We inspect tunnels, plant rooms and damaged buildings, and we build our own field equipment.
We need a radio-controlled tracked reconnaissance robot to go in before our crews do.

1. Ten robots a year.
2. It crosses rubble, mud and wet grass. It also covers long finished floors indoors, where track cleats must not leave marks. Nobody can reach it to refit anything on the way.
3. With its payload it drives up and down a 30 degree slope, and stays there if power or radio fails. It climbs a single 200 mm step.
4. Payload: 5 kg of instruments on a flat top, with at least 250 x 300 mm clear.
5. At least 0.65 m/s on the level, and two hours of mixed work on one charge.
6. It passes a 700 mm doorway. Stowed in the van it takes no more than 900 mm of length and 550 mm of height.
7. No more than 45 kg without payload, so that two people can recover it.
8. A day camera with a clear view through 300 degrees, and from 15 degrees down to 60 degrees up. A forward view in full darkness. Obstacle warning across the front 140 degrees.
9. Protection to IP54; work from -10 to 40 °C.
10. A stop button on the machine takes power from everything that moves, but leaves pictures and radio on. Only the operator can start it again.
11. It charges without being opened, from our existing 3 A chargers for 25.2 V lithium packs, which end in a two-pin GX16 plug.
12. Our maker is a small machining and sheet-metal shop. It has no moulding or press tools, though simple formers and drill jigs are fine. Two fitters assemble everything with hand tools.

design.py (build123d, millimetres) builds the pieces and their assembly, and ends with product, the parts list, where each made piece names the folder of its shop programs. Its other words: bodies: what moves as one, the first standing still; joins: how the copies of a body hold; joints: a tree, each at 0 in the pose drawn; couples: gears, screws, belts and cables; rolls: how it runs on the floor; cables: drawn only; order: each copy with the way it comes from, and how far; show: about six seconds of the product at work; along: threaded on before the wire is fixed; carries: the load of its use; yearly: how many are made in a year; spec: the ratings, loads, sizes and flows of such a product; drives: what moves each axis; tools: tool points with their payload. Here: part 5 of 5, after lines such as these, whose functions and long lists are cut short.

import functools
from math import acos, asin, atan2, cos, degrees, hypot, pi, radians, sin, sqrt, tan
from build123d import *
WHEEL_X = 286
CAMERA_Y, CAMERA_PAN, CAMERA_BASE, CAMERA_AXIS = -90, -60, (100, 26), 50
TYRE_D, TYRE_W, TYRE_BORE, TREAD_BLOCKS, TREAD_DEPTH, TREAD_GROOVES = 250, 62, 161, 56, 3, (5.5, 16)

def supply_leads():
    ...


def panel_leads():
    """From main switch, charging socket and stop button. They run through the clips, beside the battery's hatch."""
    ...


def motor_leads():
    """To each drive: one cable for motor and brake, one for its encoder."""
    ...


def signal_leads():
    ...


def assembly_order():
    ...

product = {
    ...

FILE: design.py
    # Rails. Battery, 25.2 V, 60 A, fused in the pack: two 6 mm2 leads to the power board. All peaks together draw 44 A.
    #   Charging socket, 3 A: a 5 A fuse of its own, and a diode that keeps its pins dead.
    #   Drives, 25.2 V, 42 A at most, behind the 80 A contactor (two 6 mm2 leads): a 20 A fuse and a lead for each of the three drivers (10 A, 20 A peak).
    #   What the motors give back reaches the battery, through a diode if the contactor is open. If the pack refuses it, the drivers cut out
    #   at 30.5 V, under the converters' limit, and the brakes close. A suppressor diode takes spikes only.
    #   Stop line, 25.2 V, 1 A, from a 5 A fuse of its own through main switch, stop button and a self-holding relay that the controller's watchdog also drops:
    #   it feeds the contactor's coil (4 mm lead) and, by a yellow lead from driver to driver, their STO inputs and both brakes. When it falls, the bridges
    #   are off, the brakes close and the contactor opens. Only the operator's reset starts it again: a second relay precharges the drivers through 10 ohms,
    #   and picks the first up through the contactor's mirror contact, so not if that has welded. The controller reads stop button and drive rail back.
    #   12 V, 2 A, from a converter behind the main switch: radio; video encoder, which passes it on to the three cameras.
    #   12 V, 1 A, from a third converter, behind the contactor and enabled by the stop line: pan and tilt motors, by a pair of their own
    #   in the video encoder's supply lead and the camera's cable.
    #   5 V, 2 A, from a second converter: control board, and through it the sonar module and the arm's encoder.
    # Left track, arm and right track motor: the left, middle and right driver, by a 7 mm cable each (2 x 1.5 mm2, and 2 x 0.25 for a track's brake);
    #   their encoders: the same drivers, by a 4 mm cable each. The control board commands the drivers over one CAN line.
    # Arm angle: read head to control board. Seven sonars and three infrared sensors: sonar module in the nose, one plug in the front wall, control board.
    # Pan and tilt motors: the camera's own drivers; both supplies, commands and video share its 6 mm cable to the video encoder. No wire enters an arm.
    "cables": supply_leads() + panel_leads() + motor_leads() + signal_leads(),
    "order": assembly_order(),
    "show": [{"move": {"roll": 350, "pan": -CAMERA_PAN}, "seconds": 1.2},
             {"move": {"pan": 175, "tilt": 45}, "seconds": 1.3},
             {"move": {"swing": 120, "pan": -CAMERA_PAN, "tilt": -15}, "seconds": 2.5},
             {"move": {"roll": 600, "tilt": 0}, "seconds": 1},
             {"move": {"swing": 0, "pan": 0}, "seconds": 2}],
    "spec": {"grams": 45000, "volts": 25.2, "watts": 500, "ip": 54, "run_hours": 2,
             "size": [2 * WHEEL_X + TYRE_W, None, None]},
}
